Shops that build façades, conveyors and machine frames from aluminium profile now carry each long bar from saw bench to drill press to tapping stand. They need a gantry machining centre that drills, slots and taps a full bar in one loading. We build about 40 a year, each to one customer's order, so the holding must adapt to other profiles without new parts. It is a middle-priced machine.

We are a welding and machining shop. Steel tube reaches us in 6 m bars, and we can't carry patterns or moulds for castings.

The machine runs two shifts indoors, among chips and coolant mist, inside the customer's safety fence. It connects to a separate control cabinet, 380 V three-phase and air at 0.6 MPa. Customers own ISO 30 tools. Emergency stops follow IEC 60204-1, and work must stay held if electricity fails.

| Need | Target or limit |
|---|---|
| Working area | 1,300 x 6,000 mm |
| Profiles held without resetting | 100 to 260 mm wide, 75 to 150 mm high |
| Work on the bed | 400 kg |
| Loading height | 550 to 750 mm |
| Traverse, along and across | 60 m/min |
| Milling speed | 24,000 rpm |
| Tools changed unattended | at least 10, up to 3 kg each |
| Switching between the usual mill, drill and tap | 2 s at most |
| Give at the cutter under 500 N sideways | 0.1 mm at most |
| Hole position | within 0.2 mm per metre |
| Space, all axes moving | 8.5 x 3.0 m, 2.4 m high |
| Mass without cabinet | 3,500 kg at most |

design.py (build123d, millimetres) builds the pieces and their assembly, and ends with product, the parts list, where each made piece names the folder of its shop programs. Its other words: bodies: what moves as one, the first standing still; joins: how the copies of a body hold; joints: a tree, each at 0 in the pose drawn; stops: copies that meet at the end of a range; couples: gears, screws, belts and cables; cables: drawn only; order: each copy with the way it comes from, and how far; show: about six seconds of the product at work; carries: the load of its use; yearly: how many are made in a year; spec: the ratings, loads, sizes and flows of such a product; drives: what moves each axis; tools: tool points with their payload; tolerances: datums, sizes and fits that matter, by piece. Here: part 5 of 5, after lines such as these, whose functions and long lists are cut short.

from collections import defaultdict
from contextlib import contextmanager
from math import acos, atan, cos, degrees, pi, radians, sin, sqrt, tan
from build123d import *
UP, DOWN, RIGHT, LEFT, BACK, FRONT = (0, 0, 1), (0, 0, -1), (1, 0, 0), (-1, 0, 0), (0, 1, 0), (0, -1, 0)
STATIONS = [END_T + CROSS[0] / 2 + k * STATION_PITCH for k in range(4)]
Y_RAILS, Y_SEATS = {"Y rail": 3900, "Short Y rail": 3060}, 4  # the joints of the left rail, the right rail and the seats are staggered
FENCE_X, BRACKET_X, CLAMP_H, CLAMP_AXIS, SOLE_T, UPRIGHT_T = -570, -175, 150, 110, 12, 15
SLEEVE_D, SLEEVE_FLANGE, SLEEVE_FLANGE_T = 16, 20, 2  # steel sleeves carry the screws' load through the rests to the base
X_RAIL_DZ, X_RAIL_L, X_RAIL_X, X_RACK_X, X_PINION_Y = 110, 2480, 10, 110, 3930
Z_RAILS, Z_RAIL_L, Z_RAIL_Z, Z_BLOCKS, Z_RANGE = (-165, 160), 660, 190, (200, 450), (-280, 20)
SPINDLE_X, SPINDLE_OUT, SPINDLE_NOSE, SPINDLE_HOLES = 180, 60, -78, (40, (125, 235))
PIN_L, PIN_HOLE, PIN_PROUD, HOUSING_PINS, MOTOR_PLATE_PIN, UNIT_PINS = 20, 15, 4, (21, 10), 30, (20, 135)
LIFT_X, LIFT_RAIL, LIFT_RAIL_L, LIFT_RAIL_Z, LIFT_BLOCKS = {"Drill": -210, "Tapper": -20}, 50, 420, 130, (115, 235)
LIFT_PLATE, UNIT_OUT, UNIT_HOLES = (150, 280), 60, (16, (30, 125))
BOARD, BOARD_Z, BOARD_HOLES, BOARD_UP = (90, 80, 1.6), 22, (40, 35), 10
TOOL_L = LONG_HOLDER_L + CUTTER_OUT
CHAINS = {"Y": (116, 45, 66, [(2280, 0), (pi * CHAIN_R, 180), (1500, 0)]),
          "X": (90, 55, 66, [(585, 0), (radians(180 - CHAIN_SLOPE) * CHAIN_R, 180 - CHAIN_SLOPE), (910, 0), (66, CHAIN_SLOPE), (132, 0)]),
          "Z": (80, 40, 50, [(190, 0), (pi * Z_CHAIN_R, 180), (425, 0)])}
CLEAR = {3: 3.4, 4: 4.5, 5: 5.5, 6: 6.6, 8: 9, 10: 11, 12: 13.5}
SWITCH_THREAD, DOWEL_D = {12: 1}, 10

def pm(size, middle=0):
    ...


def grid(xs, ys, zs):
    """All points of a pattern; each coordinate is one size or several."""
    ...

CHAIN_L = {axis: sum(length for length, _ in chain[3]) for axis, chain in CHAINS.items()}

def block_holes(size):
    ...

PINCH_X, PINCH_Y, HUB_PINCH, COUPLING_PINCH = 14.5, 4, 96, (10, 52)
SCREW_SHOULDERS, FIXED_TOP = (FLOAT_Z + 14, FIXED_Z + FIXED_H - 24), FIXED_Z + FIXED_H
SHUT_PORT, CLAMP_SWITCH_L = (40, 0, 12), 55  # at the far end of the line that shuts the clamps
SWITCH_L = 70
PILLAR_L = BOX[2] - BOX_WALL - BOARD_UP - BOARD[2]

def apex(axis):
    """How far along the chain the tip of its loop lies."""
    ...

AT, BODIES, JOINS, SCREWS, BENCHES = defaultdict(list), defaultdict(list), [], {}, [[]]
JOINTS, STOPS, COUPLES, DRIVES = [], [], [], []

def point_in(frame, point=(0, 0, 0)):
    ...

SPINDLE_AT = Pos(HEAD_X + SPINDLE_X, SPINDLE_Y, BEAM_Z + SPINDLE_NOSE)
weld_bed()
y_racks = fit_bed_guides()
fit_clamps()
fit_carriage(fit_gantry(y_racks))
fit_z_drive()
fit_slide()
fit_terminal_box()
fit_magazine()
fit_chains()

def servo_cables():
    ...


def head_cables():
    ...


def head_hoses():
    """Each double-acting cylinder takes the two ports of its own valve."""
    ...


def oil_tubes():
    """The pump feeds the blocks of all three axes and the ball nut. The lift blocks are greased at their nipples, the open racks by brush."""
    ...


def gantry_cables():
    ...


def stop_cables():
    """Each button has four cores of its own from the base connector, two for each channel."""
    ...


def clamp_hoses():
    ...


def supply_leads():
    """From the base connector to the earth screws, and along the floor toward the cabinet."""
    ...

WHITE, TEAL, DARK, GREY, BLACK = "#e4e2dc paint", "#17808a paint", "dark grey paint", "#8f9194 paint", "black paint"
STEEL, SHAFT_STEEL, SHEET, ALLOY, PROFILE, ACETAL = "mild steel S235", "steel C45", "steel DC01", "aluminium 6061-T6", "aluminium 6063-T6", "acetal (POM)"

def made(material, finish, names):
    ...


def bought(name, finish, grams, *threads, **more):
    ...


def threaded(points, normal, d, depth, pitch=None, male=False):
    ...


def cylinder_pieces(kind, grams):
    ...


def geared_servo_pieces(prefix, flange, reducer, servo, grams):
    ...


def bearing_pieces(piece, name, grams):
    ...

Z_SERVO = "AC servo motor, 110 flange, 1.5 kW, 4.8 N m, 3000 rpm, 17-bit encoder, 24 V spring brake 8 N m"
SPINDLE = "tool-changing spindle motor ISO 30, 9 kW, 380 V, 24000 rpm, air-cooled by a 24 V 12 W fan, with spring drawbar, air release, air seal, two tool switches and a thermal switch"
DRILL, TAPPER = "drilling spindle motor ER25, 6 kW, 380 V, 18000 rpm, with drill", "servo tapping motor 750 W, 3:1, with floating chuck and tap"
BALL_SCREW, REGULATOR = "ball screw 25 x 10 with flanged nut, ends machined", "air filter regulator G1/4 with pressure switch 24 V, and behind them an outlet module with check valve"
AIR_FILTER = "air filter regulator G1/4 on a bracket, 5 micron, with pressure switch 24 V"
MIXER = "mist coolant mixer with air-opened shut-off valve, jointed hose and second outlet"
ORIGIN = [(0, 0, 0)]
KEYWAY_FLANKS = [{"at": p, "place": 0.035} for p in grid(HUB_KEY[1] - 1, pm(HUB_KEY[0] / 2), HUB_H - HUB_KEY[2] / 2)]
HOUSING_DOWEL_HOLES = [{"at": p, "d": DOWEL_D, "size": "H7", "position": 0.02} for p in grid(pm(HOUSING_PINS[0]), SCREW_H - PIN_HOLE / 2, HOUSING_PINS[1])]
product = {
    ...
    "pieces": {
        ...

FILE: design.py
        **made(SHAFT_STEEL, "blackened steel", "Magazine shaft, Nut housing"),
        **{name: bought(f"profile guide rail HGR{size} x {length}, with hole caps", "#55565a steel", round(per_mm * length))
           for name, size, length, per_mm in (*((name, 25, length, 3.2) for name, length in Y_RAILS.items()), ("X rail", 25, X_RAIL_L, 3.2), ("Z rail", 25, Z_RAIL_L, 3.2), ("Lift rail", 20, LIFT_RAIL_L, 2.2))},
        "Guide block": bought("linear ball guide block HGW25CC", "steel", 590, threaded(block_holes(25), UP, 8, 14)),
        "Lift block": bought("linear ball guide block HGH20CA", "steel", 300, threaded(block_holes(20), UP, 5, 8)),
        "X rack": bought("helical rack, module 2, 24 x 24, 2220 long, hardened", "blackened steel", 9000),
        "Y rack": bought("helical rack, module 2, 24 x 24, matched run of three lengths, hardened", "blackened steel", 27000),
        "Pinion": bought("helical pinion, module 2, 30 teeth, hardened and ground", "steel", 560),
        "Pinion washer": bought("shaft end washer 8.4 x 30 x 2.5", "zinc steel", 13),
        **geared_servo_pieces("", 110, "planetary reducer, size 90, 10:1", "AC servo motor, 110 flange, 1.5 kW, 4.8 N m, 3000 rpm, 17-bit encoder", (4700, 2100)),
        **geared_servo_pieces("magazine ", 90, "planetary reducer, size 90, 20:1, with 16 mm shaft", "AC servo motor, 90 flange, 750 W, 2.4 N m, 3000 rpm, 17-bit encoder", (2200, 1100)),
        "Z servo case": bought(Z_SERVO, BLACK, 5900), "Z servo rotor": bought(Z_SERVO, "steel", 2300),
        "Ball screw": bought(BALL_SCREW, "steel", 1800, threaded([(0, 0, FIXED_TOP + 15)], UP, 17, 17, 1, True)), "Ball nut": bought(BALL_SCREW, "steel", 580),
        **bearing_pieces("Thrust bearing", "sealed angular contact ball bearing 7203 B-2RS, ground for pairing with light preload, 17 x 40 x 12", 65),
        **bearing_pieces("Foot bearing", "sealed ball bearing 6203-2RS, 17 x 40 x 12", 65),
        **bearing_pieces("Hub bearing", "sealed ball bearing 6006-2RS, 30 x 55 x 13", 120),
        "Screw lock nut": bought("self-locking slotted nut KMK 3, M17 x 1", "steel", 30, threaded(ORIGIN, DOWN, 17, 12, 1)),
        "Hub lock nut": bought("self-locking slotted nut KMK 6, M30 x 1.5", "steel", 43, threaded(ORIGIN, DOWN, 30, 7, 1.5)),
        "Coupling": bought("clamping jaw coupling 40 x 62, bores 14 and 19", "aluminium", 170, threaded(grid(PINCH_X, -0.75, COUPLING_PINCH), BACK, 4, 10)),
        "Z bumper": bought("bumper ring 40 x 27 x 20", "black rubber", 16, material="rubber"),
        "Buffer": bought("rubber buffer 20 x 15 with M6 stud", "black rubber", 12, threaded(ORIGIN, UP, 6, 8, male=True)),
        "Spindle case": bought(SPINDLE, BLACK, 19000, threaded(grid(pm(SPINDLE_HOLES[0]), SPINDLE_OUT, SPINDLE_HOLES[1]), BACK, 8, 16)),
        "Spindle shaft": bought(SPINDLE, "steel", 5800),
        "Tool holder": bought("ISO 30 ER32 x 100 tool holder, balanced, with pull stud, collet and 8 mm end mill", "steel", 1150),
        "Empty holder": bought("ISO 30 ER32 tool holder with pull stud and collet", "steel", 700),
        **{f"{kind} case": bought(name, "#77797c paint", 6500, threaded(grid(pm(UNIT_HOLES[0]), UNIT_OUT, UNIT_HOLES[1]), BACK, 8, 14)) for kind, name in (("Drill", DRILL), ("Tapper", TAPPER))},
        "Drill cowl": bought(DRILL, BLACK, 2500), "Drill shaft": bought(DRILL, "steel", 3500),
        "Tapper cowl": bought(TAPPER, BLACK, 2500), "Tapper shaft": bought(TAPPER, "steel", 2500),
        **cylinder_pieces("Clamp", (480, 330, 2000, 800)), **cylinder_pieces("Lift", (280, 190, 1150, 350)),
        "Hand valve": bought("5/2 push-pull air valve G1/4, detented", "aluminium", 220),
        "Regulator": bought(REGULATOR, "aluminium", 900), "Regulator knob": bought(REGULATOR, "black plastic", 80),
        "Tee block": bought("twin air tee block, 8 mm push-in", "aluminium", 130),
        "Valve manifold": bought("manifold of three 5/2 and one 3/2 solenoid air valves, 24 V 3 W, with pilot checks for the lifts and a throttled port for seal air", "#55585c paint", 900),
        "Air filter": bought(AIR_FILTER, "white paint", 420), "Air filter knob": bought(AIR_FILTER, "black plastic", 20),
        "Clamp switch": bought("pressure switch M10 x 1, 1 to 10 bar, 24 V", "brass", 70, threaded(ORIGIN, UP, 10, 8, 1, True)),
        "Reed switch": bought("reed switch 24 V on a tie-rod clip", "black plastic", 15),
        "Mist nozzle": bought(MIXER, "black plastic", 250), "Coolant valve": bought(MIXER, "black plastic", 80),
        "Spindle nozzle": bought("jointed mist nozzle on a block", "black plastic", 80),
        "Coolant bottle": bought("vented coolant bottle 0.7 l, with suction tube and foot", "white plastic", 750),
        "Oil distributor": bought("metering oil distributor, five outlets, with plugs for the spare ones", "brass", 220),
        "Elbow block": bought("twin air elbow block, 8 mm push-in, with gauge port", "aluminium", 120, threaded([SHUT_PORT], RIGHT, 10, 10, 1)),
        "Oil pump": bought("timed way-oil pump, 24 V 12 W, 0.5 l", "white plastic", 1100),
        "Home switch": bought("inductive proximity switch M12 x 1, 4 mm range, 24 V PNP", "chrome", 30, threaded(ORIGIN, DOWN, 12, SWITCH_L, 1, True)),
        "Stop button": bought("emergency stop button 22 mm, 2 NC, 24 V", "red plastic", 50, threaded(ORIGIN, UP, 22, 45, 1, True)),
        "Button nut": bought("panel nut M22 x 1", "black plastic", 3, threaded(ORIGIN, DOWN, 22, 6, 1)),
        "Sensor box": bought("passive M12 distribution box, 6 sockets, 24 V", "black plastic", 150),
        "Base connector": bought("connector box with two heavy-duty plug inserts, 500 V 35 A, and air bulkhead", GREY, 2500),
        "Grommet": bought("rubber grommet for a 40 mm hole", "black rubber", 8, material="rubber"),
        "Beam grommet": bought("rubber grommet for a 50 mm hole", "black rubber", 12, material="rubber"),
        "Edge trim": bought("rubber edge trim for 4 mm sheet", "black rubber", 10, material="rubber"),
        "Cable gland": {"bought": "GLAND M16", "finish": "black plastic"},
        "Board pillar": bought("hexagon spacer M3 x 10, male and female", "brass", 2, threaded(ORIGIN, UP, 3, 6, male=True), threaded([(0, 0, BOARD_UP)], UP, 3, 8)),
        "Cover pillar": bought("hexagon spacer M3 x 65, male and female", "brass", 14, threaded(ORIGIN, UP, 3, 6, male=True), threaded([(0, 0, PILLAR_L)], UP, 3, 8)),
        **{f"{axis} chain {run} run": bought(f"nylon cable drag chain {chain[0]} x {chain[1]} with end brackets and strain relief combs", "black plastic", round(1.6 * length))
           for axis, chain in CHAINS.items() for run, length in (("fixed", apex(axis)), ("moving", CHAIN_L[axis] - apex(axis)))},
        "Rest sleeve": bought(f"flanged steel sleeve for plastics (compression limiter), knurled, {CLEAR[8]} x {SLEEVE_D} x {SOLE_T}", "zinc steel", 15),
        "Diamond pin": bought(f"diamond locating pin {DOWEL_D} with collar, p6 shank, hardened and ground", "steel", 12),
        "Slot nut": bought("slot nut M8 for a 10 mm slot", "zinc steel", 25, threaded(ORIGIN, UP, 8, 9)),
        **{name: {"bought": standard} for name, standard in (("Nut M6", "ISO4032 M6"), ("Jack nut", "ISO4035 M8"), ("Levelling nut", "ISO4032 M20"), ("Rod nut", "ISO4035 M12x1.25"),
                                                             ("Switch nut", "ISO4035 M12x1"), ("Washer M8", "ISO7089 M8"), ("Dowel", "ISO2338 10x30"),
                                                             ("Short dowel", f"ISO2338 {DOWEL_D}x{PIN_L}"), ("Pad nut", "ISO4035 M16x1.5"))},
        **SCREWS},
    "bodies": BODIES,
    "joins": JOINS,
    "joints": sorted(JOINTS, key=lambda j: j["type"] != "slide"),
    "stops": STOPS,
    "couples": COUPLES,
    "drives": DRIVES,
    "tools": [{"on": "Tool holder-1", "at": point_in(SPINDLE_AT, (0, 0, -TOOL_L)), "payload_kg": 3}],
    # Supply: the cabinet (left out) takes 380 V, three phases, by a main switch and a 32 A breaker, and has a breaker for each drive
    #   and a fuse for 24 V. All its leads and the air arrive at the base connector. Bed and gantry have earth leads; each motor has its earth core.
    #   220 V servo bus: five drives. Left Y, right Y, X and Z give 6 A (18 peak) on 4 x 1.5 mm2, the magazine 3 A (9 peak),
    #     each by its "power" cable; each encoder takes 5 V, 0.2 A from its drive by its "encoder" cable.
    #   380 V inverters: spindle 20 A on 4 x 4 mm2 ("spindle power"), drill 12 A on 4 x 1.5 mm2 ("drill power").
    #     The tapper's drive gives 220 V, 3 A by "tapper power", which holds its encoder pair too.
    #   24 V, 5 A supply: the Z brake (0.8 A) from the Z drive's brake relay, by a pair in "Z power". A slow 2 A fuse in the cabinet feeds
    #     the common of the output relays there and, by "head signals" (20 x 0.25 mm2, two cores each for 24 V and 0 V), the head board.
    #     The board feeds the X and Z home switches, "head air switch", the oil pump (0.5 A), four valves (0.13 A each),
    #     the spindle's fan (0.5 A), thermal switch and two tool switches, and by "lift switches" the four reed switches.
    #     The gantry's sensor box takes "gantry signals" and feeds both Y home switches, the rear Y limit and the magazine's switch.
    #   Interlocks: the spindles run only while "clamps shut switch", behind the hand valve, and both supply switches report pressure;
    #     X and Y move only while both lifts report up; an axis that meets a flag is braked, and goes on at 50 mm/s at most, to home or change tools.
    #     The carriage enters the magazine's zone, past +1090, only in the tool change cycle. The release valve is fed through the
    #     standstill contact of the spindle's inverter, and the spindle starts only while its tool switch reports the holder clamped.
    #   Stop: the buttons of the cabinet, the bed's front and both columns lie in series, in two channels, on the safety relay, apart from
    #     all sensor wiring. The drives brake at peak torque; after 0.5 s the relay opens their contactor and drops the Z brake (category 1).
    #     The clamps hang on a detented hand valve, and stay shut; the regulator's check valve traps their air if the supply fails.
    "cables": [*servo_cables(), *head_cables(), *head_hoses(), *oil_tubes(), *gantry_cables(), *stop_cables(), *clamp_hoses(), *supply_leads()],
    "order": BENCHES[0],
    "carries": [{"on": [f"Work rest-{k + 1}" for k in range(2 * len(STATIONS))], "newtons": 4000}],
    "tolerances": {
        "Magazine shaft": {"general": "ISO 2768-mK", "features": KEYWAY_FLANKS},
        **{f"{kind} bearing housing": {"general": "ISO 2768-mK", "features": HOUSING_DOWEL_HOLES} for kind in ("Fixed", "Floating")},
        "together": [["Slide plate", "Spindle plate"], ["Carriage plate", "Z motor plate"]]},
    "spec": {"grams": 3000000},
    "show": [
        {"move": {"gantry": -2900, "carriage": -460, "magazine": 90, **{f"clamp {k + 1}": 200 for k in range(len(STATIONS))}}, "seconds": 3},
        {"move": {"slide": -135, "spindle": 1440}, "seconds": 0.8},
        {"move": {"gantry": -3200, "spindle": 4320}, "seconds": 0.7, "steady": True},
        {"move": {"slide": -75, "carriage": -70}, "seconds": 0.5},
        {"move": {"drill lift": 150, "drill": 1080}, "seconds": 0.5},
        {"move": {"drill lift": 0, "carriage": -260}, "seconds": 0.5},
        {"move": {"tapper lift": 150, "tapper": 720}, "seconds": 0.5}],
}
